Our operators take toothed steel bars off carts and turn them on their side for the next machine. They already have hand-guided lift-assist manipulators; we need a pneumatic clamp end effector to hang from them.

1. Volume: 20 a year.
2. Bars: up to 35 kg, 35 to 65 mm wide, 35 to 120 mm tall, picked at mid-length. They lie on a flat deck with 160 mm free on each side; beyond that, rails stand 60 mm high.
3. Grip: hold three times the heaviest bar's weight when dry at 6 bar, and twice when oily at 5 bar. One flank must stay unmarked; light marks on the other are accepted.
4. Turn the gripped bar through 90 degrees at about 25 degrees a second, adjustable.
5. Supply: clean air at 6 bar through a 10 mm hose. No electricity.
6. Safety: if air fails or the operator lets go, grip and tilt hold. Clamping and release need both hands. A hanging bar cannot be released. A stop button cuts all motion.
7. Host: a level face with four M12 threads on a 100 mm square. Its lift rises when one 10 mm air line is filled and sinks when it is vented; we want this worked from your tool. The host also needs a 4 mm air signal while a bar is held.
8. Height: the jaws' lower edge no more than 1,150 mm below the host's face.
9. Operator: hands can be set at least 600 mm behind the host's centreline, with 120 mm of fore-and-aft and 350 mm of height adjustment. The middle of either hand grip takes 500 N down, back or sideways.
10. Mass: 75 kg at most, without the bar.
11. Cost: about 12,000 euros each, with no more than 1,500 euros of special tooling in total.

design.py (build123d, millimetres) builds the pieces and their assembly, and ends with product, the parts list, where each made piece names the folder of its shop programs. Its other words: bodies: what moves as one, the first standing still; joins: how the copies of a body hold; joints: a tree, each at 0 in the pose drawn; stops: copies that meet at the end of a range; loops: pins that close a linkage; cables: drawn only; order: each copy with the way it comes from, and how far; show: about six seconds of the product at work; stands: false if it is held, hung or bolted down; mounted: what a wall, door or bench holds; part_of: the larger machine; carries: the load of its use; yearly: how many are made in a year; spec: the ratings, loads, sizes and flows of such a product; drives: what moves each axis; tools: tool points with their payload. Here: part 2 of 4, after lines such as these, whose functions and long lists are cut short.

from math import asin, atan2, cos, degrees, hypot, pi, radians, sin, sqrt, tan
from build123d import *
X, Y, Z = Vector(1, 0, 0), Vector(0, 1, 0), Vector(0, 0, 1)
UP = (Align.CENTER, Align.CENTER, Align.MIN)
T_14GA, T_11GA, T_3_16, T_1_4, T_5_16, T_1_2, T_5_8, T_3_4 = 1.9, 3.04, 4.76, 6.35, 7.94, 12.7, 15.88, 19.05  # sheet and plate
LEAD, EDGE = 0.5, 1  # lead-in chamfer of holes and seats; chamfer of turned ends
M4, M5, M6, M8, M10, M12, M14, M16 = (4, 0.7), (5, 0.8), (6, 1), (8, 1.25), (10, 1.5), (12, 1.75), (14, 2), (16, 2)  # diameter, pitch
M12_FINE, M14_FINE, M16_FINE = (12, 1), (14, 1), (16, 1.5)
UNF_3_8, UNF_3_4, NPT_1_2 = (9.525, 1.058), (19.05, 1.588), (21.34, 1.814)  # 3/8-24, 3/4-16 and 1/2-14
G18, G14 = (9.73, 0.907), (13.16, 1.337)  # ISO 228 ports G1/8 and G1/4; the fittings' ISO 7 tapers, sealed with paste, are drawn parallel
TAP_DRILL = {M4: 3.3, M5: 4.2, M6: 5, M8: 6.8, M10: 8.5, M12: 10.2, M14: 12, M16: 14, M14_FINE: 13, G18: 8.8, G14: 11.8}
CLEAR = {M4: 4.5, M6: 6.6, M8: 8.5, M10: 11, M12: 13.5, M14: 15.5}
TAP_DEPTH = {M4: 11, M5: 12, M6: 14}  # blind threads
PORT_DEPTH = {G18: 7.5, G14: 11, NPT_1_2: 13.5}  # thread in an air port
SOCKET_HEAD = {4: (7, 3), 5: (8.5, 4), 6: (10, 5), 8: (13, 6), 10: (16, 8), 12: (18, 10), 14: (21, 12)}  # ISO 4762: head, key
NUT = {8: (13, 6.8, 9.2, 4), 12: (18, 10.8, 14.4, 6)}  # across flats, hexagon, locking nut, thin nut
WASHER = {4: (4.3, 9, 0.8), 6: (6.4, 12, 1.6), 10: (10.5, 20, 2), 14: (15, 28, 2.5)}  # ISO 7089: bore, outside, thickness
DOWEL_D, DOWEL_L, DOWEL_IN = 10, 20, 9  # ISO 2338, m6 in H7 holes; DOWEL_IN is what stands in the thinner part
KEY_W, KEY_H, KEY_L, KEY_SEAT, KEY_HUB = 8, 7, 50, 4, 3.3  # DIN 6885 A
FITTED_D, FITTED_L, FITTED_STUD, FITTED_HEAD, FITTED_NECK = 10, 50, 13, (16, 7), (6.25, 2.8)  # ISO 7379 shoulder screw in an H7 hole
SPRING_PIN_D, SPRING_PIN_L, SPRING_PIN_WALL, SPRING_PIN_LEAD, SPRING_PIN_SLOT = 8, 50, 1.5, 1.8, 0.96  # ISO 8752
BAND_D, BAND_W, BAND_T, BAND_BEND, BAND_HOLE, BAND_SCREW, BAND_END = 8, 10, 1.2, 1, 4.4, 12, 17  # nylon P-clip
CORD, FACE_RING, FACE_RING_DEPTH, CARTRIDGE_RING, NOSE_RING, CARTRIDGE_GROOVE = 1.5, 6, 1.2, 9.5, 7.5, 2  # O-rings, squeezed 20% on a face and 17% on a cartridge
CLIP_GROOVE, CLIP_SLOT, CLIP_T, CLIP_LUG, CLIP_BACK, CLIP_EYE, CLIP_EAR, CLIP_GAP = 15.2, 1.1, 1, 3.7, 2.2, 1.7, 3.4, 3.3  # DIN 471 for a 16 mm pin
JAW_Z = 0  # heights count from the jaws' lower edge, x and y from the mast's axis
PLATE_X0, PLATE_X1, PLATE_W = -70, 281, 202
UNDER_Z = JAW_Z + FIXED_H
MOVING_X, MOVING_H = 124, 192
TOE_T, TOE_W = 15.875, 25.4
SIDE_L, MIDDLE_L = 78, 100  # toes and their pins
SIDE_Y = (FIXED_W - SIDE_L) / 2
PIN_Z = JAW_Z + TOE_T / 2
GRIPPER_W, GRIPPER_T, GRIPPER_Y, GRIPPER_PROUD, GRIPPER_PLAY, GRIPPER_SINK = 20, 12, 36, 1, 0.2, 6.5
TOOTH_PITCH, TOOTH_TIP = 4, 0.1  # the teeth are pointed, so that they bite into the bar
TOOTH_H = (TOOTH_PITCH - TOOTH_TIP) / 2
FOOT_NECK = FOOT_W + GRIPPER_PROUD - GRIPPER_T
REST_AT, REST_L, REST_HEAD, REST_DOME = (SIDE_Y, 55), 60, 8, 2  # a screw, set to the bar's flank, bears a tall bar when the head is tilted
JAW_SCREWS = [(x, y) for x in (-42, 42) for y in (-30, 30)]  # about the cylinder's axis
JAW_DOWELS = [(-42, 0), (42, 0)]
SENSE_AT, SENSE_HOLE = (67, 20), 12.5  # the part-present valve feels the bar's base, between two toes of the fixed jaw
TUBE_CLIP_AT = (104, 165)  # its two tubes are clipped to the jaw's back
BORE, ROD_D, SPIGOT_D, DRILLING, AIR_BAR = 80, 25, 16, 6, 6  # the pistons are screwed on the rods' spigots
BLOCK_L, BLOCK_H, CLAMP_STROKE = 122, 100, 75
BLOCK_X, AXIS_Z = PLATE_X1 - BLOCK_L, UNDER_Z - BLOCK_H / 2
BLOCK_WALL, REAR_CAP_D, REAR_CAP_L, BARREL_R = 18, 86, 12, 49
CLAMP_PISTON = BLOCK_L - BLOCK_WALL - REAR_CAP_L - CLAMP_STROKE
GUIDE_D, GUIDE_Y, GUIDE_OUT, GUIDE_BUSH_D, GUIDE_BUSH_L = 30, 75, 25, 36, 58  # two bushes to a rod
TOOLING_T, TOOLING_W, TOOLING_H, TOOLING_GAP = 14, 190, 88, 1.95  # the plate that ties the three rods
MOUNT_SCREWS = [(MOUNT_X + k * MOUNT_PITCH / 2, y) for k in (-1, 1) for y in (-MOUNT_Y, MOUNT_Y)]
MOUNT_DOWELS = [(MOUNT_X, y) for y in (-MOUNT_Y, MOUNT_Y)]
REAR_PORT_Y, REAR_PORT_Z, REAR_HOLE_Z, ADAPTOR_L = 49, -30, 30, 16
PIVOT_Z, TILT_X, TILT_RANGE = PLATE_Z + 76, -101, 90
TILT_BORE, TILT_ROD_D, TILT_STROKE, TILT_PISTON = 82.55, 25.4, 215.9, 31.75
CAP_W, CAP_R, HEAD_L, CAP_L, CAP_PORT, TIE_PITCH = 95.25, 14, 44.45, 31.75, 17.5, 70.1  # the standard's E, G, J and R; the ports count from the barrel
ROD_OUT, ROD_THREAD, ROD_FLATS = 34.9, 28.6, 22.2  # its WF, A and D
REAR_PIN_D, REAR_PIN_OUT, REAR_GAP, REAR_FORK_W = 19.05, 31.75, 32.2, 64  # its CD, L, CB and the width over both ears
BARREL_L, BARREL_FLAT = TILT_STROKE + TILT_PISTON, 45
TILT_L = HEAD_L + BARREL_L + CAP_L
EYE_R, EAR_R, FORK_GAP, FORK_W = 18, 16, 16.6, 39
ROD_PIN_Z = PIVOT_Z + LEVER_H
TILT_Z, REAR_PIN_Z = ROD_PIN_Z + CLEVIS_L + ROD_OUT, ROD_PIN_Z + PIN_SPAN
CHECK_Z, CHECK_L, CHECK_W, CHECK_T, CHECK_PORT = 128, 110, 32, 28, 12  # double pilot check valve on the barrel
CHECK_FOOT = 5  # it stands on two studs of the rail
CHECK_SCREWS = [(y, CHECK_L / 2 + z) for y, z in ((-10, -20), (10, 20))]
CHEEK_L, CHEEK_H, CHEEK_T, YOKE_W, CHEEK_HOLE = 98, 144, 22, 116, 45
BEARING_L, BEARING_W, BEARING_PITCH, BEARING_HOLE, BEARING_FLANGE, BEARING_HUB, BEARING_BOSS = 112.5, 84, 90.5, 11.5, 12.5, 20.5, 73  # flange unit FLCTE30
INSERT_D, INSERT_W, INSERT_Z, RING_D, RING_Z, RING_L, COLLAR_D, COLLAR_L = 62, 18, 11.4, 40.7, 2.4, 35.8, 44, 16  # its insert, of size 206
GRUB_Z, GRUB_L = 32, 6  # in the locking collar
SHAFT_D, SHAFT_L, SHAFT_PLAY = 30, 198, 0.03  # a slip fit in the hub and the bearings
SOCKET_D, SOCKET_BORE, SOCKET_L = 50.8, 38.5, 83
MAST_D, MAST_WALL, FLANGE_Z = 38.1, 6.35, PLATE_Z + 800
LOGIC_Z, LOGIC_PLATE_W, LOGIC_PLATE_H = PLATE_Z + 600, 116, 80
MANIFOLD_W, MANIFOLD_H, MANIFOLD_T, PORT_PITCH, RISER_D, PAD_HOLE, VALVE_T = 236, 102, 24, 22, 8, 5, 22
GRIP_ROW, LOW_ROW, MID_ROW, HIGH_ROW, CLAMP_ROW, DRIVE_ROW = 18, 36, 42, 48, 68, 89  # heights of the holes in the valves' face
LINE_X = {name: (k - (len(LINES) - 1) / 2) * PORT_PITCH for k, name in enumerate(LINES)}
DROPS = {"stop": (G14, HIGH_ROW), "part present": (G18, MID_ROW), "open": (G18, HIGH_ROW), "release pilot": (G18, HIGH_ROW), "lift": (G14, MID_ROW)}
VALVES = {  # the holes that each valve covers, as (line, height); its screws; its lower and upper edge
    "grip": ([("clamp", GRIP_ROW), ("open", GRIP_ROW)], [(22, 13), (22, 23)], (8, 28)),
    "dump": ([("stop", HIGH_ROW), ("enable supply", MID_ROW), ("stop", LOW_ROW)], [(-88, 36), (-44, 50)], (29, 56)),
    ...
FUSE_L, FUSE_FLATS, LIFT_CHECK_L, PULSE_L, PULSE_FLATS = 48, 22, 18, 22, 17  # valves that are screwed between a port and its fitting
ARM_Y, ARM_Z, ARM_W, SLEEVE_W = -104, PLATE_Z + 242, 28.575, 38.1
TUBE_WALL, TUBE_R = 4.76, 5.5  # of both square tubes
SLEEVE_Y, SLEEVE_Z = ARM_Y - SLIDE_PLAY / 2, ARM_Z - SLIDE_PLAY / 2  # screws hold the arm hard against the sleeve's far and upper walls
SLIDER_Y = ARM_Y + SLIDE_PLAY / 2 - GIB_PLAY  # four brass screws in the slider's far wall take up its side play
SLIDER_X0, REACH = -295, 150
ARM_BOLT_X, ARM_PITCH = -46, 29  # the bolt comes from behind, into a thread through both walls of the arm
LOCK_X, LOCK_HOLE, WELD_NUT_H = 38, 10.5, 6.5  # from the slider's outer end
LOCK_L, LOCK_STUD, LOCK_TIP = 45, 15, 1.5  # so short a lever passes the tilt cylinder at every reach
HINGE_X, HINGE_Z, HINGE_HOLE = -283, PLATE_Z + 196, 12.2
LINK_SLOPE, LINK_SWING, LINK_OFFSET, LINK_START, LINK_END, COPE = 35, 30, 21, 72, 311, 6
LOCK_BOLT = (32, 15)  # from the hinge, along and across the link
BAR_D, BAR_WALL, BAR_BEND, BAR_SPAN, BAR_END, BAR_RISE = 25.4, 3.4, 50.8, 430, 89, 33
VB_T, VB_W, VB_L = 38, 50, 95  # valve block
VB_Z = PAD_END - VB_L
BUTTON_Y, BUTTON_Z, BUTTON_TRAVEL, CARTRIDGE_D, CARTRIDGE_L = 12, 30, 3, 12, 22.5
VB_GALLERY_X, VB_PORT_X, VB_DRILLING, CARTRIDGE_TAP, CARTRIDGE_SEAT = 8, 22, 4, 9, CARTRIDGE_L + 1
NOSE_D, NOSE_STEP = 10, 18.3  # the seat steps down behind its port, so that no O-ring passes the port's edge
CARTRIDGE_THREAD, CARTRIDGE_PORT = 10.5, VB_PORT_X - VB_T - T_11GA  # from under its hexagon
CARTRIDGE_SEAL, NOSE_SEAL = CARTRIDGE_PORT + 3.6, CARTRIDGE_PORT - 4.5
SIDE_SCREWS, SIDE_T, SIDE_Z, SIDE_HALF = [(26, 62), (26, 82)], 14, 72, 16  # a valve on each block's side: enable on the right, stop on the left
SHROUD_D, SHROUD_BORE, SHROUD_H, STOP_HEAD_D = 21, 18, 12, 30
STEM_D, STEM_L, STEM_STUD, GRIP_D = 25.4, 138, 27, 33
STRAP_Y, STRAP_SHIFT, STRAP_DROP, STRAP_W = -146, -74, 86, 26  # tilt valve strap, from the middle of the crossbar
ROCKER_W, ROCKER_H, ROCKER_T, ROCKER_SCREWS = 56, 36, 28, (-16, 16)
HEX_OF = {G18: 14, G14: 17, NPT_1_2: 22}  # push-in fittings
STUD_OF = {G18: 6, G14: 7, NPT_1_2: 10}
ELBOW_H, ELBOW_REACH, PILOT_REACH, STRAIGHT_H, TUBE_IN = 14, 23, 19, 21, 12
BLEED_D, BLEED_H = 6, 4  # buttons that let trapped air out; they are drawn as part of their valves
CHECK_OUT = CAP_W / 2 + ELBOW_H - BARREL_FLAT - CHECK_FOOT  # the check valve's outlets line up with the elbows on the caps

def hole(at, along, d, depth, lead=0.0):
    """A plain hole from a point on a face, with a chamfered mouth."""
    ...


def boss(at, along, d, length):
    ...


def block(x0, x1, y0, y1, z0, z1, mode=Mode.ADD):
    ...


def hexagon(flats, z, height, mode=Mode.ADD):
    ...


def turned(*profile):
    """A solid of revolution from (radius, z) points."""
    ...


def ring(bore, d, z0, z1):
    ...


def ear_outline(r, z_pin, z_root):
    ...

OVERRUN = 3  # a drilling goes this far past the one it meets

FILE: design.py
def make_shoulder_screw():
    """From the shoulder's end; the thread points to -z."""
    r, head, top, neck, m = FITTED_D / 2, FITTED_HEAD[0] / 2, FITTED_L + FITTED_HEAD[1], FITTED_NECK[0] / 2, M8[0] / 2
    with BuildPart() as screw:
        add(turned((0, -FITTED_STUD), (m - 0.75, -FITTED_STUD), (m, 0.75 - FITTED_STUD), (m, -FITTED_NECK[1]), (neck, -FITTED_NECK[1]), (neck, 0), (r - 0.3, 0), (r, 0.3),
                   (r, FITTED_L - 2), (r - 0.3, FITTED_L - 2), (r - 0.3, FITTED_L), (head, FITTED_L), (head, top - 0.64), (head - 0.64, top), (0, top)))
        hexagon(5, top, -4.2, Mode.SUBTRACT)
    return screw.part


def make_spring_pin():
    """As driven in, down from z = 0."""
    r, inside = SPRING_PIN_D / 2, SPRING_PIN_D / 2 - SPRING_PIN_WALL
    tip = r - SPRING_PIN_WALL / 2
    with BuildPart() as pin:
        add(turned((inside, 0), (tip, 0), (r, -SPRING_PIN_LEAD), (r, SPRING_PIN_LEAD - SPRING_PIN_L), (tip, -SPRING_PIN_L), (inside, -SPRING_PIN_L)))
        block(-SPRING_PIN_SLOT / 2, SPRING_PIN_SLOT / 2, -SPRING_PIN_D, 0, -SPRING_PIN_L, 0, Mode.SUBTRACT)
    return pin.part


def o_ring(bore):
    with BuildPart() as seal:
        Torus((bore + CORD) / 2, CORD / 2)
    return seal.part


BAND_AXIS, BAND_LEGS = BAND_D / 2 + BAND_T, 2 * BAND_T + 0.2


def make_tube_clip():
    """It lies on z = 0, and the tubes run along y."""
    r, bend, upper = (BAND_D + BAND_T) / 2, BAND_BEND + BAND_T / 2, BAND_LEGS - BAND_T / 2
    fall = degrees(asin((BAND_AXIS - upper - bend) / (r + bend)))
    x = (r + bend) * cos(radians(fall))
    with BuildPart() as clip:
        with BuildLine(Plane.XZ) as path:
            Line((BAND_END, BAND_T / 2), (0, BAND_T / 2))
            CenterArc((0, BAND_AXIS), r, -90, -270 - fall)
            CenterArc((x, upper + bend), bend, 180 - fall, 90 + fall)
            Line((x, upper), (BAND_END, upper))
        with BuildSketch(Plane((BAND_END, 0, BAND_T / 2), x_dir=Y, z_dir=-X)):
            Rectangle(BAND_W, BAND_T)
        sweep(path=path.line)
        hole((BAND_SCREW, 0), Z, BAND_HOLE, BAND_LEGS)
        fillet(clip.edges().filter_by(Axis.Z).group_by(Axis.X)[-1], 0.4 * BAND_W)
    return clip.part


def washer(d):
    return ring(*WASHER[d][:2], 0, WASHER[d][2])


def make_dowel():
    r = DOWEL_D / 2
    return turned((0, 0), (r - 1, 0), (r, 1), (r, DOWEL_L - 1), (r - 1, DOWEL_L), (0, DOWEL_L))


def make_key():
    with BuildPart() as key:
        with BuildSketch():
            SlotOverall(KEY_L, KEY_W)
        extrude(amount=KEY_H)
        chamfer(key.edges().group_by(Axis.Z)[0] + key.edges().group_by(Axis.Z)[-1], 0.3)
    return key.part


def plain_bush(bore, d, length):
    with BuildPart() as bush:
        Cylinder(d / 2, length, align=UP)
        Cylinder(bore / 2, length, align=UP, mode=Mode.SUBTRACT)
        chamfer(bush.edges().filter_by(GeomType.CIRCLE), 0.4)
    return bush.part


def circlip(groove, thickness):
    r, across = groove / 2, (CLIP_GAP + CLIP_EAR) / 2
    with BuildPart() as clip:
        with BuildSketch() as flat:
            with Locations((0, 0.2 * CLIP_BACK)):
                Circle(r + 0.8 * CLIP_BACK)
            with Locations((-across, -0.6 * r), (across, -0.6 * r)):
                Rectangle(CLIP_EAR, r + CLIP_LUG, align=(Align.CENTER, Align.MAX))
            Circle(r + CLIP_LUG, mode=Mode.INTERSECT)
            Circle(r, mode=Mode.SUBTRACT)
            Rectangle(CLIP_GAP, r + 2 * CLIP_LUG, align=(Align.CENTER, Align.MAX), mode=Mode.SUBTRACT)
            fillet(flat.vertices(), 0.15 * CLIP_BACK)
            down = sqrt((r + CLIP_LUG - CLIP_EYE) ** 2 - across**2)
            with Locations((-across, -down), (across, -down)):
                Circle(CLIP_EYE / 2, mode=Mode.SUBTRACT)
        extrude(amount=thickness)
    return clip.part


def make_gripper():
    """It lies on z = 0, teeth up."""
    count = round(GRIPPER_W / TOOTH_PITCH) + 1
    with BuildPart() as gripper:
        Box(GRIPPER_W, GRIPPER_W, GRIPPER_T, align=UP)
        for plane in (Plane.XZ, Plane.YZ):
            with BuildSketch(plane):
                with Locations((0, GRIPPER_T)), GridLocations(TOOTH_PITCH, 0, count, 1):
                    Rectangle(TOOTH_H * sqrt(2), TOOTH_H * sqrt(2), rotation=45)
            extrude(amount=GRIPPER_W, both=True, mode=Mode.SUBTRACT)
        hole((0, 0), Z, M5[0] + 0.5, GRIPPER_T)
        hole((0, 0, GRIPPER_T), -Z, SOCKET_HEAD[5][0] + 1, GRIPPER_SINK)
    return gripper.part


def make_rest_screw():
    flats, shoulder = NUT[12][0], REST_HEAD - REST_DOME
    with BuildPart() as screw:
        hexagon(flats, 0, shoulder)
        boss((0, 0), -Z, M12[0], REST_L)
        chamfer(screw.edges().group_by(Axis.Z)[0], EDGE)
        with BuildSketch(Plane.XZ):
            with BuildLine():
                dome = TangentArc((0, REST_HEAD), (flats / 2 - EDGE, shoulder), tangent=(1, 0))
                Polyline(dome @ 1, (0, shoulder), dome @ 0)
            make_face()
        revolve(axis=Axis.Z)
    return screw.part


def make_bearing_housing():
    with BuildPart() as housing:
        with BuildSketch():
            Circle(BEARING_W / 2)
            with GridLocations(BEARING_PITCH, 0, 2, 1):
                Circle((BEARING_L - BEARING_PITCH) / 2)
            make_hull()
        extrude(amount=BEARING_FLANGE)
        fillet(housing.edges().group_by(Axis.Z)[-1], 1.5)
        with Locations((0, 0, BEARING_FLANGE)):
            Cone(BEARING_BOSS / 2, BEARING_BOSS / 2 - 2, BEARING_HUB - BEARING_FLANGE, align=UP)
        fillet(housing.edges().group_by(Axis.Z)[-1], 2)
        with Locations((0, 0, INSERT_Z)):
            Sphere(INSERT_D / 2 + 0.02, mode=Mode.SUBTRACT)
        for x in (-BEARING_PITCH / 2, BEARING_PITCH / 2):
            hole((x, 0), Z, BEARING_HOLE, BEARING_HUB)
    return housing.part


def make_bearing_outer_ring():
    with BuildPart() as outer:
        with Locations((0, 0, INSERT_Z)):
            Sphere(INSERT_D / 2)
            Cylinder(INSERT_D, INSERT_W, mode=Mode.INTERSECT)
            Cylinder(RING_D / 2 + 0.05, INSERT_W, mode=Mode.SUBTRACT)
        for side in (-1, 1):
            hole((0, 0, INSERT_Z + side * INSERT_W / 2), -side * Z, INSERT_D - 9, 1.2)  # the seals lie a little deep
    return outer.part


def make_bearing_inner_ring():
    end, step = RING_Z + RING_L, RING_Z + RING_L - COLLAR_L
    with BuildPart() as inner:
        add(turned((SHAFT_D / 2, RING_Z), (RING_D / 2, RING_Z), (RING_D / 2, step), (COLLAR_D / 2, step), (COLLAR_D / 2, end - 1), (COLLAR_D / 2 - 1, end), (SHAFT_D / 2, end)))
        hole((0, 0, GRUB_Z), X, M6[0], COLLAR_D)
    return inner.part


# ================================================================ bought: what both cylinders have inside
PISTON_SEAL, WEAR_BAND, ROD_SEAL = 5, 2, 3.5  # depth of their grooves
SQUEEZE = 0.15  # seals are drawn free: this share of their section is pressed away


def piston(bore, length):
    r, seal, band = bore / 2 - 0.2, bore / 2 - PISTON_SEAL, bore / 2 - WEAR_BAND
    return turned((SPIGOT_D / 2, 0), (r, 0), (r, 2), (seal, 2), (seal, 8), (r, 8), (r, 10), (band, 10), (band, 15),
                  (r, 15), (r, length - 1), (ROD_D, length - 1), (ROD_D, length), (SPIGOT_D / 2, length))


def piston_seal(bore):
    root = bore / 2 - PISTON_SEAL
    lip = root + PISTON_SEAL / (1 - SQUEEZE)
    return turned((root, 2.3), (bore / 2 - 1.2, 2.3), (lip, 4), (lip, 6), (bore / 2 - 1.2, 7.7), (root, 7.7))


def wear_band(bore):
    return ring(bore - 2 * WEAR_BAND, bore - 0.08, 10, 15)


def rod_seal(rod):
    root = rod / 2 + ROD_SEAL
    lip = root - ROD_SEAL / (1 - SQUEEZE)
    return turned((lip, 0), (root, 0), (root, 6), (root - 1.2, 6), (root - 1.8, 4), (lip + 1.2, 6), (lip, 6))


def rod_bush(rod):
    return ring(rod + 0.08, rod + 2 * ROD_SEAL, 6, BLOCK_WALL - 2)


def make_cap_seal():
    return ring(BORE - 3, BORE - 3 + 3 / (1 - SQUEEZE), 0.2, 1.8)


# ================================================================ bought: guided clamp cylinder, along z from its front face
def make_clamp_body():
    top, end = BLOCK_H / 2, BLOCK_L - REAR_CAP_L
    with BuildPart() as body:
        with BuildSketch() as section:
            RectangleRounded(PLATE_W, BLOCK_H, 2)
            Polygon((-70, top), (-69, 42), (-58, 23), (58, 23), (69, 42), (70, top), align=None, mode=Mode.SUBTRACT)
            Polygon((-68, -top), (68, -top), (62, 8 - top), (-62, 8 - top), align=None, mode=Mode.SUBTRACT)
            Circle(BARREL_R)
            fillet([v for v in section.vertices() if abs(v.Y - 23) < 0.01], 5)
        extrude(amount=BLOCK_L)
        hole((0, 0, BLOCK_WALL), Z, BORE, BLOCK_L)
        hole((0, 0, end + 5), Z, REAR_CAP_D, BLOCK_L)
        hole((0, 0), Z, ROD_D + 2 * ROD_SEAL, BLOCK_WALL - 2)
        hole((0, 0), Z, ROD_D + 1, BLOCK_WALL)
        for side in (-1, 1):
            hole((side * GUIDE_Y, 0), Z, GUIDE_BUSH_D, BLOCK_L)
            for y in (-REAR_HOLE_Z, REAR_HOLE_Z):
                hole((side * GUIDE_Y, y, BLOCK_L), -Z, M10[0], 14, 1)
            port, joins = Vector(side * REAR_PORT_Y, REAR_PORT_Z), end - 2 if side > 0 else BLOCK_WALL  # one drilling to each end of the bore
            hole(port + Z * BLOCK_L, -Z, G14[0], PORT_DEPTH[G14])
            hole(port + Z * BLOCK_L, -Z, DRILLING, BLOCK_L - joins + 2)
            hole(port + Z * joins, -port, 3.6, port.length)
        for x, y in MOUNT_SCREWS:
            hole((y, top, x - BLOCK_X), -Y, M14[0], 26)
        for x, y in MOUNT_DOWELS:
            hole((y, top, x - BLOCK_X), -Y, DOWEL_D, DOWEL_L - DOWEL_IN, LEAD)
    return body.part


def make_clamp_rear_cap():
    r, end = BORE / 2, REAR_CAP_L
    return turned((0, 0), (r, 0), (r, 1.5), (r - 1.5, 1.5), (r - 1.5, 3.5), (r, 3.5), (r, 5), (REAR_CAP_D / 2, 5), (REAR_CAP_D / 2, end - 1), (r - 3, end - 1), (r - 3, end - 3), (0, end - 3))


TOOLING_BACK = -TOOLING_GAP
TOOLING_FACE = TOOLING_BACK - TOOLING_T
ROD_SCREW_L, ROD_TAP_L = 30, 20


def make_clamp_rod():
    shoulder = BLOCK_WALL + CLAMP_STROKE
    return turned((0, TOOLING_BACK + ROD_TAP_L), (5, TOOLING_BACK + ROD_TAP_L), (5, TOOLING_BACK), (ROD_D / 2, TOOLING_BACK), (ROD_D / 2, shoulder), (SPIGOT_D / 2, shoulder),
                  (SPIGOT_D / 2, shoulder + CLAMP_PISTON - 1), (0, shoulder + CLAMP_PISTON - 1))


def make_guide_rod():
    end = BLOCK_L + GUIDE_OUT
    return turned((0, TOOLING_BACK + ROD_TAP_L), (5, TOOLING_BACK + ROD_TAP_L), (5, TOOLING_BACK), (GUIDE_D / 2, TOOLING_BACK), (GUIDE_D / 2, end - 1.5), (GUIDE_D / 2 - 1.5, end), (0, end))


def make_guide_bush():
    return ring(GUIDE_D + 0.06, GUIDE_BUSH_D, 0, GUIDE_BUSH_L)


def make_rod_screw():
    with BuildPart() as screw:
        add(turned((0, 0.2), (9.8, 0.2), (5, 5), (5, ROD_SCREW_L), (0, ROD_SCREW_L)))
        hexagon(6, 0, 4, Mode.SUBTRACT)
    return screw.part


def make_tooling_plate():
    with BuildPart() as plate:
        with BuildSketch():
            RectangleRounded(TOOLING_W, TOOLING_H, 4)
        extrude(amount=TOOLING_T)
        for x in (-GUIDE_Y, 0, GUIDE_Y):
            hole((x, 0), Z, M10[0], TOOLING_T, 5)
        for at in JAW_SCREWS:
            hole(at, Z, M12[0], TOOLING_T)
        for at in JAW_DOWELS:
            hole(at, Z, DOWEL_D, DOWEL_IN, LEAD)
    return plate.part


# ================================================================ bought: tilt cylinder, along z from its front cap
GLAND_D, GLAND_OUT, TIE_D, TIE_NUT_D, TIE_NUT_L = 38.1, 15.9, UNF_3_8[0], 14.3, 14
TILT_PISTON_Z = HEAD_L + TILT_STROKE
FRONT_PORT_Z, REAR_CAP_PORT_Z = HEAD_L - CAP_PORT, TILT_L - CAP_L + CAP_PORT


def end_cap(inner, outer):
    """The block that both caps share: it meets the barrel at z = inner; the port faces -x. The cushion's sleeve and needle are left off"""
    way, length = Z * (1 if inner > outer else -1), abs(inner - outer)
    port = Vector(-CAP_W / 2, 0, inner) - way * CAP_PORT
    with BuildSketch(Plane.XY.offset(min(inner, outer))) as outline:
        RectangleRounded(CAP_W, CAP_W, CAP_R)
    extrude(outline.sketch, amount=length)
    for x in (-TIE_PITCH / 2, TIE_PITCH / 2):
        for y in (-TIE_PITCH / 2, TIE_PITCH / 2):
            hole((x, y, outer), way, TIE_D + 0.4, length)
            hole((x, y, outer), way, TIE_NUT_D + 0.4, TIE_NUT_L)
    with Locations((0, 0, inner - way.Z)):
        Cylinder(TILT_BORE / 2 + 2.5, 2, mode=Mode.SUBTRACT)  # groove of the barrel's seal
        Cylinder(TILT_BORE / 2 + 0.5, 2)
    hole(port, X, NPT_1_2[0], PORT_DEPTH[NPT_1_2])
    hole(port, X, DRILLING, CAP_W / 2 - 25)
    hole((-28, 0, inner), -way, DRILLING - 1, CAP_PORT + 2)


def make_tilt_front_cap():
    with BuildPart() as cap:
        end_cap(HEAD_L, 0)
        boss((0, 0), -Z, GLAND_D, GLAND_OUT)
        hole((0, 0, -GLAND_OUT), Z, TILT_ROD_D + 2 * ROD_SEAL, BLOCK_WALL - 2)
        hole((0, 0), Z, TILT_ROD_D + 1, HEAD_L)
    return cap.part


def make_tilt_rear_cap():
    pin = TILT_L + REAR_PIN_OUT
    with BuildPart() as cap:
        end_cap(TILT_L - CAP_L, TILT_L)
        extrude(ear_outline(REAR_PIN_D, pin, TILT_L), amount=REAR_FORK_W / 2, both=True)
        block(-CAP_W, CAP_W, -REAR_GAP / 2, REAR_GAP / 2, TILT_L, pin + REAR_PIN_OUT, Mode.SUBTRACT)
        hole((0, -REAR_FORK_W / 2, pin), Y, REAR_PIN_D, REAR_FORK_W, LEAD)
    return cap.part


def make_barrel_seal():
    return ring(TILT_BORE + 1, TILT_BORE + 3.8, -1 / (1 - SQUEEZE), 1 / (1 - SQUEEZE))


def make_tilt_barrel():
    lobe = hypot(TIE_PITCH, TIE_PITCH) / 2
    with BuildPart() as barrel:
        with BuildSketch():
            Circle(TILT_BORE / 2 + 3.2)
            for turn in (45, 135):
                RectangleRounded(2 * lobe + 15, 27, 6, rotation=turn)
            for turn in (0, 90):
                Rectangle(2 * BARREL_FLAT, CHECK_W, rotation=turn)  # rails for sensors and valves
            with PolarLocations(lobe + 7.9, 4, start_angle=45):
                with Locations((0, -5), (0, 5)):
                    Circle(1.7, mode=Mode.SUBTRACT)
            with GridLocations(TIE_PITCH, TIE_PITCH, 2, 2):
                Circle(TIE_D / 2 + 0.2, mode=Mode.SUBTRACT)
            Circle(TILT_BORE / 2, mode=Mode.SUBTRACT)
        extrude(amount=BARREL_L)
        for y, z in CHECK_SCREWS:
            boss((-BARREL_FLAT + 1, y, CHECK_Z + z - HEAD_L), -X, 10, 1 + CHECK_FOOT)
            hole((-BARREL_FLAT - CHECK_FOOT, y, CHECK_Z + z - HEAD_L), X, M5[0], CHECK_FOOT + 2.5)
    return barrel.part


def make_tie_rod():
    return turned((0, 4), (TIE_D / 2, 4), (TIE_D / 2, TILT_L - 4), (0, TILT_L - 4))


def make_tie_nut():
    with BuildPart() as sleeve:
        add(ring(TIE_D, TIE_NUT_D, 0, TIE_NUT_L))
        hexagon(TIE_D, 0, 4, Mode.SUBTRACT)
    return sleeve.part


def make_tilt_rod():
    r, end, top = TILT_ROD_D / 2, -ROD_OUT, TILT_PISTON_Z + TILT_PISTON - 1
    with BuildPart() as rod:
        add(turned((0, end), (r, end), (r, TILT_PISTON_Z), (SPIGOT_D / 2, TILT_PISTON_Z), (SPIGOT_D / 2, top), (0, top)))
        hole((0, 0, end), Z, UNF_3_4[0], ROD_THREAD)
        for y in (-ROD_FLATS / 2 - r, ROD_FLATS / 2):
            block(-r, r, y, y + r, end, end + 9.5, Mode.SUBTRACT)  # spanner flats
    return rod.part


# ================================================================ bought: valves and fittings
def stud(thread, orifice, height):
    """Thread and hexagon of a fitting, bored up to height."""
    hexagon(HEX_OF[thread], 0, 5)
    boss((0, 0), -Z, thread[0], STUD_OF[thread])
    hole((0, 0, height), -Z, orifice, height + STUD_OF[thread])


def straight(thread, tube):
    with BuildPart() as fitting:
        boss((0, 0), Z, tube + 4, STRAIGHT_H - 3)
        boss((0, 0), Z, tube + 1.8, STRAIGHT_H)
        boss((0, 0, STRAIGHT_H), -Z, tube + 4, 1.4)  # release collar
        hole((0, 0, STRAIGHT_H), -Z, tube + 0.2, TUBE_IN + 2)
        stud(thread, min(tube - 1.5, thread[0] - 3), STRAIGHT_H)
    return fitting.part


def elbow(thread, tube, throttle=False, pilot=None):
    """The tube enters from +x. A throttle has its needle on top. A 4 mm tube enters from the way given as pilot, and such an elbow has a bleed button behind."""
    d, at, orifice = tube + 4.5, Z * ELBOW_H, min(tube - 1.5, thread[0] - 3)
    with BuildPart() as fitting:
        boss((0, 0), Z, min(d + 1, HEX_OF[thread] - 0.4), 6)
        boss((0, 0, 5), Z, d + 1, ELBOW_H + d / 2 - 4)
        fillet(fitting.edges().group_by(Axis.Z)[-1], d / 4)
        boss(at, X, d, ELBOW_REACH - 3)
        boss(at, X, tube + 1.8, ELBOW_REACH)
        boss(at + X * ELBOW_REACH, -X, tube + 4, 1.4)  # release collar
        if throttle:
            boss(at, Z, 6, d / 2 + 6)
            boss(at + Z * (d / 2 + 3), Z, 10, 4)
        if pilot is not None:
            boss(at, pilot, 8.5, PILOT_REACH)
            hole(at + pilot * PILOT_REACH, -pilot, 4.2, TUBE_IN)
            boss(at, -X, BLEED_D, d / 2 + BLEED_H)
        hole(at + X * ELBOW_REACH, -X, tube + 0.2, TUBE_IN + 2)
        hole(at - X * orifice / 2, X, orifice - 0.4, ELBOW_REACH)
        stud(thread, orifice, ELBOW_H + orifice / 2)
    return fitting.part


def in_line(thread, flats, length):
    """An adaptor, or a valve whose inside is left undrawn: a stud below, and a port of the same thread above."""
    with BuildPart() as body:
        boss((0, 0), Z, flats - 0.5, length)
        hexagon(flats, length, -min(length, 14))
        boss((0, 0), -Z, thread[0], STUD_OF[thread])
        hole((0, 0, length), -Z, thread[0], PORT_DEPTH[thread])
        hole((0, 0, length), -Z, thread[0] - 4.5, length + STUD_OF[thread])
    return body.part


def silencer(throttle=False):
    with BuildPart() as body:
        Cone(6, 4.5, 17, align=UP)
        if throttle:
            hexagon(7, 17, 3)  # lock nut of the needle
            boss((0, 0, 17), Z, 4, 8)
        stud(G18, 5, 13)
    return body.part


def make_port_plug():
    with BuildPart() as plug:
        boss((0, 0), -Z, G18[0], STUD_OF[G18])
        hexagon(5, 0, -4, Mode.SUBTRACT)
    return plug.part


def make_check_valve():
    """Its foot lies on z = 0; y runs along the barrel."""
    with BuildPart() as valve:
        block(-CHECK_W / 2, CHECK_W / 2, 0, CHECK_L, 0, CHECK_T)
        chamfer(valve.edges().filter_by(Axis.Y), 1.5)
        for end, way in ((0, Y), (CHECK_L, -Y)):
            out = Vector(0, end, CHECK_OUT)
            hole(out, way, G18[0], PORT_DEPTH[G18])
            hole(out, way, DRILLING, CHECK_PORT + 3)
            hole(Vector(0, end, CHECK_T) + way * CHECK_PORT, -Z, G18[0], PORT_DEPTH[G18])
            hole(Vector(0, end, CHECK_T) + way * CHECK_PORT, -Z, DRILLING - 1, CHECK_T - CHECK_OUT)
            boss(Vector(-CHECK_W / 2, end, CHECK_OUT) + way * CHECK_PORT, -X, BLEED_D, BLEED_H)
        for y, z in CHECK_SCREWS:
            hole((-y, z), Z, 5.5, CHECK_T)
            hole((-y, z, CHECK_T), -Z, 9.5, 4)
    return valve.part


def manifold_valve(name, through=False):
    """Its body, ports and screw holes. With through, the way between its first two ports is drawn open, as it stands in use."""
    ports, screws, (y0, y1) = VALVES[name]
    ports = [Vector(LINE_X[line], y) for line, y in ports]
    xs = [at.X for at in ports] + [x for x, _ in screws]
    block(min(xs) - 9, max(xs) + 9, y0, y1, 0, VALVE_T)
    for at in ports:
        hole(at, Z, PAD_HOLE, VALVE_T / 2 + OVERRUN)
    if through:
        hole(ports[0] + Z * VALVE_T / 2, ports[1] - ports[0], PAD_HOLE - 0.2, (ports[1] - ports[0]).length)
    for at in screws:
        hole(at, Z, CLEAR[M4], VALVE_T)


def exhaust(x, y):
    boss((x, y, VALVE_T), Z, 10, 4)


def adjuster(x, y):
    """A spring case and its screw, which is reached from below."""
    boss((x, y, VALVE_T / 2), -Y, 16, 8)
    boss((x, y, VALVE_T / 2), -Y, 8, 16)


GRIP_OUTLET = (LINE_X["clamp"], VALVES["grip"][2][0] - 4, VALVE_T / 2)


def make_grip_valve():
    with BuildPart() as valve:
        manifold_valve("grip")
        adjuster(LINE_X["open"], VALVES["grip"][2][0])  # sets the difference that counts as a grip
        boss(GRIP_OUTLET, Y, 9, 4)
        hole(GRIP_OUTLET, Y, 4.2, TUBE_IN)
    return valve.part


def make_dump_valve():
    with BuildPart() as valve:
        manifold_valve("dump", through=True)
        exhaust(-66, MID_ROW)
    return valve.part


def make_run_valve():
    with BuildPart() as valve:
        manifold_valve("run")
    return valve.part


def make_load_sense_valve():
    with BuildPart() as valve:
        manifold_valve("load")
        adjuster(LINE_X["lift"], VALVES["load"][2][0])  # sets the pressure that counts as a hanging load
    return valve.part


def make_clamp_valve():
    with BuildPart() as valve:
        manifold_valve("clamp")
        for x, way in ((LINE_X["enable supply"], -X), (LINE_X["release pilot"], X)):
            boss((x, CLAMP_ROW, VALVE_T / 2), way, 18, 17)  # pilot caps
        for x in (0, 44):
            exhaust(x, CLAMP_ROW)
    return valve.part


def make_drive_valve():
    with BuildPart() as valve:
        manifold_valve("drive", through=True)
        exhaust(-44, DRIVE_ROW)
    return valve.part


BALL_VALVE_L, BALL_VALVE_END, BALL_VALVE_AF, BALL_VALVE_BORE, BALL_D, BALL_STEM, BALL_VALVE_H, BALL_HANDLE = 42, 9, 20, 8, 11.2, 5, 27, 24
BALL_VALVE_SEAT = BALL_VALVE_END - BALL_VALVE_L / 2
BALL_VENT, BALL_NECK, PADLOCK_R, PADLOCK_HOLE = 3, 17, 17, 5  # shut, it vents the tool, and the two eyes line up for a padlock


def make_shut_off_body():
    """Along x about its ball; the handle is above."""
    with BuildPart() as body:
        boss((BALL_VALVE_SEAT, 0), X, BALL_VALVE_AF - 1, BALL_VALVE_L - BALL_VALVE_END - 1)
        for x, length in ((BALL_VALVE_L / 2, -BALL_VALVE_END - 2), (BALL_VALVE_SEAT, 5)):
            with BuildSketch(Plane.YZ.offset(x)):
                RegularPolygon(BALL_VALVE_AF / 2, 6, major_radius=False)
            extrude(amount=length)
        boss((-BALL_VALVE_L / 2, 0), X, G14[0], BALL_VALVE_END + 1)
        chamfer(body.edges().group_by(Axis.X)[0], 0.06 * G14[0])
        boss((0, 0), Z, BALL_STEM + 5, BALL_NECK)
        with BuildSketch(Plane.XY.offset(BALL_NECK)):
            SlotCenterPoint((0, -PADLOCK_R / 2), (0, 0), 9)
            with Locations((0, -PADLOCK_R)):
                Circle(PADLOCK_HOLE / 2, mode=Mode.SUBTRACT)
        extrude(amount=-2)
        hole((0, 0), Y, BALL_VENT, BALL_VALVE_AF)
        hole((-BALL_VALVE_L / 2, 0), X, BALL_VALVE_BORE, BALL_VALVE_L)
        hole((BALL_VALVE_L / 2, 0), -X, G14[0], BALL_VALVE_END)
        Sphere(BALL_D / 2 + 0.15, mode=Mode.SUBTRACT)
        hole((0, 0), Z, BALL_STEM + 0.2, BALL_VALVE_H)
    return body.part


def make_shut_off_handle():
    low = BALL_NECK + 0.3
    with BuildPart() as handle:
        Sphere(BALL_D / 2)
        boss((0, 0), Z, BALL_STEM, low + 1)
        hole((-BALL_VALVE_L / 2, 0), X, BALL_VALVE_BORE, BALL_VALVE_L)
        hole((0, 0), -Y, BALL_VENT, BALL_D)
        with BuildSketch(Plane.XY.offset(low)):
            Circle(BALL_STEM / 2 + 2.5)
            SlotOverall(BALL_HANDLE, 5.5)
        extrude(amount=BALL_VALVE_H - low)
        fillet(handle.faces().sort_by(Axis.Z)[-1].edges(), 0.8)
        with BuildSketch(Plane.XY.offset(low)):
            SlotCenterPoint((PADLOCK_R / 2, 0), (0, 0), 9)
            with Locations((PADLOCK_R, 0)):
                Circle(PADLOCK_HOLE / 2, mode=Mode.SUBTRACT)
        extrude(amount=2)
        with Locations((0, 0, BALL_VALVE_H)):  # the screw that holds it on the stem
            Cylinder(2.2, 2.4, mode=Mode.SUBTRACT)
            with Locations((0, 0, -0.7)):
                Cylinder(2, 1.2)
                Box(2.6, 0.6, 1.4, mode=Mode.SUBTRACT)
    return handle.part


def make_cartridge():
    """From under its hexagon, which clamps the guard. One port is in its foot, the other lies between its two O-rings."""
    end = -CARTRIDGE_L - T_11GA
    with BuildPart() as body:
        hexagon(17, 0, 4)
        boss((0, 0), -Z, M14_FINE[0], CARTRIDGE_THREAD)
        boss((0, 0), -Z, CARTRIDGE_D - 0.05, -CARTRIDGE_PORT - 2)
        boss((0, 0), -Z, NOSE_D - 0.05, -end)
        for root, z in ((CARTRIDGE_RING, CARTRIDGE_SEAL), (NOSE_RING, NOSE_SEAL)):
            add(ring(root, M14_FINE[0], z - CARTRIDGE_GROOVE / 2, z + CARTRIDGE_GROOVE / 2), mode=Mode.SUBTRACT)
        hole((0, 0, 4), -Z, 5.1, -end)
        hole((0, 0, end), Z, 3, 6)
        hole((-CARTRIDGE_D, 0, CARTRIDGE_PORT), X, 3, 2 * CARTRIDGE_D)
    return body.part


def push_button(head, seat, stem):
    top = seat + BUTTON_TRAVEL
    return turned((0, seat - stem), (2.5, seat - stem), (2.5, top), (head / 2, top), (head / 2, top + 5), (head / 2 - 2, top + 7), (0, top + 7))


SIDE_BUTTON = Vector(VB_T, SIDE_T / 2, SIDE_Z)
ENABLE_PORTS, STOP_PORT = [Vector(3, SIDE_T / 2, SIDE_Z + z) for z in (-7, 7)], Vector(3, SIDE_T / 2, SIDE_Z)

def side_valve(ports, tube):
    """On a valve block's side, in the block's x and z; its button faces the operator, and its tubes enter from behind."""
    block(8, VB_T, 0, SIDE_T, SIDE_Z - SIDE_HALF, SIDE_Z + SIDE_HALF)
    for x, z in SIDE_SCREWS:
        hole((x, 0, z), Y, CLEAR[M4], SIDE_T)
    hole(SIDE_BUTTON, -X, 5.1, 16)
    for at in ports:
        boss(at, X, tube + 4, 5)
        hole(at, X, tube + 0.2, TUBE_IN + 2)


def make_enable_valve():
    with BuildPart() as valve:
        side_valve(ENABLE_PORTS, 4)
        boss(SIDE_BUTTON, X, SHROUD_D, SHROUD_H)
        hole(SIDE_BUTTON + X * SHROUD_H, -X, SHROUD_BORE, SHROUD_H - 1)
        hole(SIDE_BUTTON, X, 5.1, SHROUD_H)
    return valve.part


def make_stop_valve():
    with BuildPart() as valve:
        side_valve([STOP_PORT], 6)
    return valve.part


ROCKER_PORTS = [((-ROCKER_W / 2, 0, ROCKER_T / 2), -X), ((ROCKER_W / 2, 0, ROCKER_T / 2), X), ((-10, ROCKER_H / 2, ROCKER_T / 2), Y), ((0, -ROCKER_H / 2, ROCKER_T / 2), -Y)]
ROCKER_AXIS, ROCKER_SWING = ROCKER_T + 7, 10


def make_tilt_valve():
    with BuildPart() as valve:
        Box(ROCKER_W, ROCKER_H, ROCKER_T, align=UP)
        chamfer(valve.edges().filter_by(Axis.X), 2)
        for side in (-1, 1):
            block(-ROCKER_W / 2, ROCKER_W / 2, side * 13 - 2, side * 13 + 2, ROCKER_T, ROCKER_AXIS + 15)  # guards against a bump
        hole((0, -ROCKER_H, ROCKER_AXIS), Y, 4.1, 2 * ROCKER_H)
        for at, way in ROCKER_PORTS:
            hole(at, -way, G18[0], PORT_DEPTH[G18])
        for x in ROCKER_SCREWS:
            hole((x, 0), Z, M6[0], 10)
    return valve.part


def make_tilt_rocker():
    with BuildPart() as rocker:
        with BuildSketch(Plane.XZ):
            Polygon((-5, -4), (5, -4), (26, 1), (26, 9), (0, 5), (-26, 9), (-26, 1), align=None)
        extrude(amount=10.8, both=True)
        boss((0, -15), Y, 4, 30)
    return rocker.part


SENSE_NOSE, SENSE_END, SENSE_TRAVEL, SENSE_STEM = 42, 51, 8, 8  # the shoe stands 5 before the pins; the long nose takes its side knocks
SENSE_PORTS = [(x, 16, -11) for x in (-7, 7)]


def make_part_valve():
    with BuildPart() as valve:
        block(-15, 15, -16, 16, -22, 0)
        boss((0, 0), Z, M12_FINE[0], SENSE_NOSE)
        hole((0, 0, SENSE_NOSE), -Z, SENSE_STEM + 0.1, SENSE_NOSE + SENSE_TRAVEL)
        for at in SENSE_PORTS:
            boss(at, Y, 9, 4)
            hole(Vector(at) + Y * 4, -Y, 4.2, TUBE_IN)
    return valve.part


def make_part_plunger():
    with BuildPart() as plunger:
        Cylinder(SENSE_STEM / 2, SENSE_END, align=UP)
        hole((0, 0, SENSE_END), -Z, M4[0], TAP_DEPTH[M4])
    return plunger.part


def make_lock_lever():
    """From the brass tip of its stud."""
    reach = LOCK_L - 13 / 2
    with BuildPart() as lever:
        boss((0, 0), Z, TAP_DRILL[M8] - 0.8, LOCK_TIP)
        boss((0, 0, LOCK_TIP), Z, M8[0], LOCK_STUD - LOCK_TIP)
        boss((0, 0, LOCK_STUD), Z, 18, 7)
        with BuildSketch(Plane.XY.offset(LOCK_STUD)):
            SlotCenterPoint((reach / 2, 0), (reach, 0), 13)
        extrude(amount=7)
        fillet(lever.edges().group_by(Axis.Z)[-1], 2)
    return lever.part


def make_grip():
    r, end = GRIP_D / 2, STEM_L + 5
    with BuildPart() as grip:
        with BuildSketch(Plane.XZ):
            with BuildLine():
                Polyline((r - 1, 8), (r + 2, 4), (r + 2, 0), (STEM_D / 2, 0), (STEM_D / 2, STEM_L), (0, STEM_L), (0, end), (r - 2, end), (r + 2, end - 4), (r + 2, end - 9), (r - 1, end - 14))
                ThreePointArc((r - 1, end - 14), (r + 0.5, end / 2), (r - 1, 8))
            make_face()
        revolve(axis=Axis.Z)
    return grip.part


# ================================================================ places
def seat(at, z, x=None):
    """The place whose origin is at, and whose z and x point as given."""
    return Plane(Vector(at), x_dir=x, z_dir=z).location


def facing_x(x, y, z):
    return seat((x, y, z), X, Y)


def facing_viewer(x, y, z):
    return seat((x, y, z), -Y, X)


def point(place, at=(0, 0, 0)):
    return (place * Pos(Vector(at))).position


def way_of(place, way):
    return point(place, way) - place.position


FIXED = facing_x(PLATE_X0, 0, JAW_Z)
MOVING = facing_x(MOVING_X, 0, JAW_Z)
CLAMP = facing_x(BLOCK_X, 0, AXIS_Z)
TOE_SEAMS = [seat((PLATE_X0 + T_5_8, y, JAW_Z + TOE_T), -Y, X) for y in (-SIDE_Y, SIDE_Y, 0)]
CORNER_SEAMS = [seat((x, side * width / 2, z), side * way.cross(Y), way) for x, width, z, way in (
    (PLATE_X0 + T_5_8, MIDDLE_L, PIN_Z, X), (PLATE_X0 + T_5_8 / 2, PLATE_W, UNDER_Z, Z), (MOVING_X, PLATE_W, JAW_Z + T_5_8 / 2, X)) for side in (-1, 1)]
TILT = Pos(TILT_X, 0, TILT_Z)
CHECK = TILT * seat((-BARREL_FLAT - CHECK_FOOT, 0, CHECK_Z), -X, -Y)
BEARINGS = [seat((0, side * YOKE_W / 2, PIVOT_Z), side * Y, Z) for side in (-1, 1)]
GUSSETS = [Rot(0, 0, turn) * seat((MAST_D / 2, -T_1_4 / 2, FLANGE_Z - T_1_2), Y, X) for turn in range(0, 360, 90)]
GRIPPERS = [seat((MOVING_X - FOOT_NECK, y, JAW_Z + GRIPPER_W / 2), -X, Y) for y in (-GRIPPER_Y, GRIPPER_Y)]
REST = FIXED * Pos(*REST_AT)
SENSE = FIXED * Pos(*SENSE_AT)
TUBE_CLIP = FIXED * seat(TUBE_CLIP_AT, -Z, X)
MANIFOLD = facing_x(MAST_D / 2 + T_3_16, 0, LOGIC_Z)
LOWER = {name: MANIFOLD * seat((x, 0, MANIFOLD_T / 2), -Y, -Z) for name, x in LINE_X.items()}
UPPER = {name: MANIFOLD * seat((LINE_X[name], MANIFOLD_H, MANIFOLD_T / 2), Y, Z) for name in DROPS}
VALVE_FACE = MANIFOLD * Pos(0, 0, MANIFOLD_T)
SHUT_OFF = UPPER["stop"] * seat((0, 0, -BALL_VALVE_SEAT), -X, Z)
ARM, SLEEVE, SLIDER = Pos(0, ARM_Y, ARM_Z), Pos(0, SLEEVE_Y, SLEEVE_Z), Pos(SLIDER_X0, SLIDER_Y, ARM_Z)
ARM_BOLT = seat((ARM_BOLT_X, SLEEVE_Y + SLEEVE_W / 2, ARM_Z), Y)
LOCK = SLIDER * Pos(LOCK_X, 0, ARM_W / 2)
LINK = seat((HINGE_X, SLIDER_Y, HINGE_Z), Y, (-cos(radians(LINK_SLOPE)), 0, -sin(radians(LINK_SLOPE))))
LINK_BOLTS = [LINK * Pos(*at) for at in ((0, 0), LOCK_BOLT)]
BAR_AT = point(LINK, (LINK_END, LINK_OFFSET))
TO_OPERATOR = Vector(-cos(radians(BAR_RISE)), 0, sin(radians(BAR_RISE)))
DOWN_GRIP = TO_OPERATOR.cross(Y)
BAR = seat(BAR_AT, DOWN_GRIP, TO_OPERATOR)
PADS = [BAR * seat((BAR_END, side * BAR_SPAN / 2, 0), X, Y) for side in (-1, 1)]  # right hand, left hand
BLOCKS = [BAR * Pos(BAR_END + T_5_16, side * BAR_SPAN / 2, VB_Z) for side in (-1, 1)]
BUTTONS = [place * seat((VB_T + T_11GA, y, BUTTON_Z), X, Z) for place in BLOCKS for y in (-BUTTON_Y, BUTTON_Y)]
GRIPS = [place * Pos(VB_T / 2, 0, VB_L) for place in BLOCKS]
ENABLE, STOP = [place * Pos(0, VB_W / 2, 0) for place in BLOCKS]
ENABLE_BUTTON, STOP_BUTTON = [place * seat(SIDE_BUTTON, X, Z) for place in (ENABLE, STOP)]
LIFT_CHECK = BLOCKS[0] * seat((VB_PORT_X, BUTTON_Y), -Z, X)
PULSE = BLOCKS[1] * seat((VB_GALLERY_X, -VB_W / 2, BUTTON_Z), -Y, X)
ADAPTORS = [CLAMP * Pos(side * REAR_PORT_Y, REAR_PORT_Z, BLOCK_L) for side in (1, -1)]
BLEED_COVER = CLAMP * seat((GUIDE_Y, -REAR_HOLE_Z, BLOCK_L), Z, (1, -0.4, 0))  # in line with the clamp check's button
STRAP = facing_x(BAR_AT.X - BAR_D / 2 - T_5_16, BAR_AT.Y + STRAP_Y, BAR_AT.Z)
ROCKER = STRAP * seat((STRAP_SHIFT, -STRAP_DROP), -Z, -X)

# fittings, by the hose that each takes
PORT = LOWER | {
    "inlet": SHUT_OFF * seat((BALL_VALVE_L / 2, 0), X, -Z),
    "lift": LOWER["lift"] * Pos(0, 0, FUSE_L),
    "host lift": UPPER["lift"],
    "host signal": UPPER["part present"],
    "cylinder clamp": ADAPTORS[0] * seat(Z * ADAPTOR_L, Z, (-1, 0.4, 0)),
    "cylinder open": ADAPTORS[1] * seat(Z * ADAPTOR_L, Z, (1, 1.2, 0)),
    "front cap": TILT * seat((-CAP_W / 2, 0, FRONT_PORT_Z), -X, Z),
    "rear cap": TILT * seat((-CAP_W / 2, 0, REAR_CAP_PORT_Z), -X, -Z),
    "check front": CHECK * seat((0, 0, CHECK_OUT), -Y, X),
    "check rear": CHECK * seat((0, CHECK_L, CHECK_OUT), Y, X),
    "check lower": CHECK * seat((0, CHECK_PORT, CHECK_T), Z, (1, 1, 0)),
    "check raise": CHECK * seat((0, CHECK_L - CHECK_PORT, CHECK_T), Z, (1, -1, 0)),
    "right supply": LIFT_CHECK * Pos(0, 0, LIFT_CHECK_L),
    "right exhaust": BLOCKS[0] * seat((VB_PORT_X, -BUTTON_Y), -Z, X),
    "right lift": BLOCKS[0] * seat((VB_GALLERY_X, VB_W / 2, BUTTON_Z), Y, -Z),
    "left clamp": BLOCKS[1] * seat((VB_PORT_X, -BUTTON_Y), -Z, X),
    "left release": BLOCKS[1] * seat((VB_PORT_X, BUTTON_Y), -Z, X),
    "left feed": PULSE * seat(Z * PULSE_L, Z, Y),
    "rocker raise": ROCKER * seat(*ROCKER_PORTS[0], Y),
    "rocker supply": ROCKER * seat(*ROCKER_PORTS[1], Y),
    "rocker lower": ROCKER * seat(*ROCKER_PORTS[2], X),
    "rocker exhaust": ROCKER * seat(*ROCKER_PORTS[3], X),
}
PLUGS = [UPPER["open"], UPPER["release pilot"], BLOCKS[0] * seat((VB_GALLERY_X, -VB_W / 2, BUTTON_Z), -Y), BLOCKS[1] * seat((VB_GALLERY_X, VB_W / 2, BUTTON_Z), Y)]
TIE_RODS = [TILT * Pos(x, y) for x in (-TIE_PITCH / 2, TIE_PITCH / 2) for y in (-TIE_PITCH / 2, TIE_PITCH / 2)]
PIVOT_PIN, REAR_PIN = facing_viewer(TILT_X, -FORK_W / 2, ROD_PIN_Z), facing_viewer(TILT_X, -REAR_FORK_W / 2, REAR_PIN_Z)


# ================================================================ hoses and their tape
# Where hoses are taped together, each has its place (across, out, diameter) in the bundle.
PILOTS = {"tilt supply": (-4.1, 10.3, 8), "clamp pilot": (3.1, 9.4, 6), "stop": (-3.1, 3.2, 6), "release pilot": (3.1, 3.2, 6), "enable supply": (7.2, 6.3, 4)}
POWER = {"lower": (-4.1, 18.6, 8), "raise": (4.1, 18.6, 8), "lift": (-5.1, 27.8, 10), "lift supply": (5.1, 27.8, 10)}
CLAMP_PAIR = {"clamp": (5.1, 0, 10), "open": (-5.1, 0, 10)}
LIFT_PAIR = {"lift supply": (5.1, 0, 10), "lift": (-5.1, 0, 10)}
TILT_PAIR = {"raise": (4.1, 0, 8), "lower": (-4.1, 0, 8)}
TAPE_W, TAPE_T, TAPE_PLAY, SOCKET_TAPE_W, SOCKET_TAPE_OUT = 18, 0.6, 0.1, 32, 31
SENSE_RUN = {"sense": (2.1, 0, 4), "part present": (-2.1, 0, 4)}
SENSE_PAIR = {name: (across, -SOCKET_TAPE_OUT - SOCKET_D / 2 - 2.4, d) for name, (across, _, d) in SENSE_RUN.items()}  # behind the socket
LEFT = {"release pilot": (-6.1, 1.9, 6), "clamp pilot": (0, 3.1, 6), "stop": (6.1, 1.9, 6)}  # round the crossbar
LOOP = {"loop": (9.9, -1.7, 4)}
SLEEVE_TAPE_OFF, SLIDER_TAPE_UP = 9, 12  # both bundles lie toward the upper, near edge


def tape(bundle, width=TAPE_W, round_d=0, corners=(), shift=(0, 0), ends=None):
    """A few turns of tape about a bundle, and about the tube (round_d) or the corners that it lies on; it stops where a welded piece leaves, at ends."""
    with BuildSketch() as inside:
        for across, out, d in bundle.values():
            with Locations((across, out)):
                Circle(d / 2 + TAPE_PLAY)
        if round_d:
            with Locations(shift):
                Circle(round_d / 2)
        for at in corners:
            with Locations(at):
                Circle(TUBE_R)
        make_hull()
    with BuildPart() as wrap:
        with BuildSketch():
            add(offset(inside.sketch, TAPE_T, mode=Mode.PRIVATE))
            add(inside.sketch, mode=Mode.SUBTRACT)
            if ends:
                with Locations(ends):
                    Rectangle(TUBE_R, SLEEVE_W - TUBE_R, mode=Mode.SUBTRACT)
        extrude(amount=width / 2, both=True)
    return wrap.part


def tube_corners(width, across=0):
    reach = width / 2 - TUBE_R
    return [(across + a * reach, -width / 2 + b * reach) for a in (-1, 1) for b in (-1, 1)]


def station(body, bundle, at, along, out):
    """A place on a bundle: z along the hoses, y out from what they lie on."""
    along = Vector(along).normalized()
    return body, bundle, seat(at, along, Vector(out).cross(along).normalized())


ALONG_LINK = way_of(LINK, X)
MAST_SIDE, BAR_SIDE = Vector(cos(radians(35)), -sin(radians(35)), 0), Vector(-0.8, 0, 0.6)
TAPES = {
    "pilots": station("mast", PILOTS, (42, -22, 597), (-0.05, -0.08, -1), -Y),
    "sleeve": station("mast", PILOTS, (-2, SLEEVE_Y - SLEEVE_TAPE_OFF, SLEEVE_Z + SLEEVE_W / 2), -X, Z),
    "slider": station("slider", PILOTS, (SLIDER_X0 + 55, SLIDER_Y - SLEEVE_W / 2, ARM_Z + SLIDER_TAPE_UP), -X, -Y),
    "hump": station("slider", PILOTS, (-286, -129, 497), (-1, 0, 1), -Y),
    "upper bundle": station("slider", PILOTS | POWER, (-336, -128, 481), (-0.12, 0, -1), -Y),
    "link": station("handlebar", PILOTS, point(LINK, (126, LINK_OFFSET, -ARM_W / 2)), ALONG_LINK, -Y),
    "lower bundle": station("handlebar", PILOTS | POWER, point(LINK, (172, LINK_OFFSET, -ARM_W / 2 - 3)), (-0.75, 0, -0.66), -Y),
    "inner bar": station("handlebar", LEFT | LOOP, BAR_AT + BAR_SIDE * BAR_D / 2 + Y * 55, Y, BAR_SIDE),
    "outer bar": station("handlebar", LEFT, BAR_AT + BAR_SIDE * BAR_D / 2 + Y * 120, Y, BAR_SIDE),
    "collar": station("mast", CLAMP_PAIR, MAST_SIDE * (SOCKET_TAPE_OUT + 1) + Z * 501, -Z, MAST_SIDE),
    "socket": station("mast", CLAMP_PAIR | SENSE_PAIR, MAST_SIDE * SOCKET_TAPE_OUT + Z * 395, -Z, MAST_SIDE),
    "fall": station("mast", CLAMP_PAIR, (63, 18, 345), (0.2, 1, -0.1), (0.5, 0, 0.85)),
    "loop": station("head", CLAMP_PAIR, (234, 53, 287), (0.85, -0.45, -0.25), (-0.45, -0.85, 0.15)),
    "rear": station("head", CLAMP_PAIR, (312, -26, 172), (0.25, 0.2, -0.85), (0, -0.9, -0.25)),
    "sag": station("handlebar", LIFT_PAIR, (-481, -239, 243), (-0.1, -0.9, 0.45), (-0.1, 0.4, 0.9)),
    "rise": station("handlebar", LIFT_PAIR, (-505, -289, 292), (-0.6, -0.35, 0.7), (0.2, 0.75, 0.6)),
    "check": station("tilt barrel", TILT_PAIR, (-221, -72, 644), (-0.65, -0.75, 0.05), (-0.25, 0.3, 0.9)),
    "turn": station("slider", TILT_PAIR, (-349, -151, 576), (0.3, 0.2, -0.95), (-0.6, -0.7, -0.35)),
    "crossbar": station("handlebar", TILT_PAIR, (-556, -180, 290), (-0.2, -1, 0), (1, -0.25, 0.35)),
}
STATIONS = TAPES | {  # where a bundle lies without tape; no hose bends tighter than three diameters, at any tilt, reach or angle
    "gather": station("mast", PILOTS, (41, -22, 643), -Z, -Y),
    "bend": station("mast", PILOTS, (50, -76, 501), (-0.15, -0.55, -0.8), (-0.45, -0.7, 0.55)),
    "mouth": station("mast", PILOTS, (-49, -123, 472), (-0.9, -0.45, -0.25), (0.1, -0.7, 0.75)),
    "crest": station("slider", PILOTS, (-317, -128, 504), (-1, 0.05, -0.35), (-0.1, -1, 0)),
    "over": station("handlebar", LEFT, (-533, -119, 285), (-0.8, 0.3, -0.45), (-0.1, 0.7, 0.7)),
    # the clamp hoses cross to the far side, where their bow swings clear of the stub and collar and is as long at 90 degrees as at rest
    "drop": station("mast", CLAMP_PAIR, (43, -12, 359), (0.65, 0.45, -0.65), (0.45, -0.45, 0.55)),
    "bow": station("head", CLAMP_PAIR, (108, 164, 291), (1, 0.4, 0.1), (0.3, -1, 0)),
    "behind": station("mast", SENSE_RUN, (-35, 60, 371), (0.25, 1, 0), (0.35, -0.05, -0.9)),
    # the sensing tubes cross the tilt axis beyond the shaft's far end, so that their loop is as long at every tilt
    "axis": station("mast", SENSE_RUN, (-5, 112, 295), (0.6, 0, -0.8), (-0.7, -0.35, -0.6)),
    "swing": station("head", SENSE_RUN, (-84, 96, 208), (-0.3, 0.1, -0.95), (-0.55, -0.75, 0.35)),
    "clip": station("head", SENSE_RUN, point(TUBE_CLIP, Z * BAND_AXIS), -Z, -X),
}


def taped(*names):
    return [TAPES[name][2] for name in names]


def mouth(body, place, at=(0, 0, STRAIGHT_H), way=Z):
    """Where a hose leaves a fitting."""
    return body, point(place, at), way_of(place, way)


def elbow_mouth(body, port):
    return mouth(body, PORT[port], (ELBOW_REACH, 0, ELBOW_H), X)


def pilot_mouth(port, way):
    return mouth("head", PORT[port], Z * ELBOW_H + way * PILOT_REACH, way)


def hose(name, d, colour, start, *stops):
    """From one mouth to another, through stations (by name) and free points (body, x, y, z)."""
    *stops, (body, at, way) = stops
    path = [start]
    for stop in stops:
        if isinstance(stop, str):
            on, bundle, place = STATIONS[stop]
            path.append((on, point(place, bundle[name][:2]), way_of(place, Z)))
        else:
            path.append((stop[0], Vector(stop[1:4]), Vector(stop[4]).normalized() if len(stop) > 4 else None))
    path.append((body, at, -way))
    through = []
    for k, (body, at, way) in enumerate(path):
        if way is None:
            back, ahead = at - path[k - 1][1], path[k + 1][1] - at
            way = (back * (ahead.length / back.length) + ahead * (back.length / ahead.length)).normalized()
        through.append([body, [round(v, 1) for v in at], [round(v, 3) for v in way]])
    return {"d": d, "finish": colour + " plastic", "through": through}


def pilot_hose(name, colour, first, *stops):
    """Down the mast, along the arm, and over the hinge in a loop."""
    return hose(name, PILOTS[name][2], colour, mouth("mast", PORT[name]), ("mast", *first), "gather", "pilots", "bend", "sleeve", "mouth", "slider", "hump", "crest",
                "upper bundle", "link", "lower bundle", *stops)


def sense_hose(name, port, start, *stops):
    """Down the back of the mast, and round the far bearing in a loop that lets the head tilt."""
    return hose(name, 4, WHITE, start, *[("mast", *at) for at in stops], "socket", "behind", "axis", "swing", "clip", mouth("head", SENSE, Vector(port) + Y * 4, Y))


YELLOW, RED, GREEN, BLUE, BLACK, WHITE = "#e0c21c", "#c8401e", "#17603c", "#20348c", "#161616", "#ece8e0"
BAR_BODY = "handlebar"
TO_CLAMP, TO_LEFT, DOWN_LINK = ("collar", "socket", "drop", "fall", "bow", "loop", "rear"), ("over", "inner bar", "outer bar"), ("upper bundle", "lower bundle")

HOSES = [
    hose("clamp", 10, RED, mouth("mast", PORT["clamp"]), ("mast", 34, -13, 635), *TO_CLAMP, elbow_mouth("head", "cylinder clamp")),
    hose("open", 10, GREEN, mouth("mast", PORT["open"]), ("mast", 24, -7, 665), *TO_CLAMP, elbow_mouth("head", "cylinder open")),
    hose("check pilot", 4, BLACK, pilot_mouth("cylinder clamp", Y), ("head", 311, 10, 76), pilot_mouth("cylinder open", -Y)),
    sense_hose("sense", SENSE_PORTS[0], mouth("mast", VALVE_FACE, GRIP_OUTLET, -Y), (43, 13, 737), (16, 21, 670), (-11, 24, 624)),
    sense_hose("part present", SENSE_PORTS[1], mouth("mast", PORT["part present"]), (31, -5, 747), (10, 20, 685), (-30, 21, 604)),
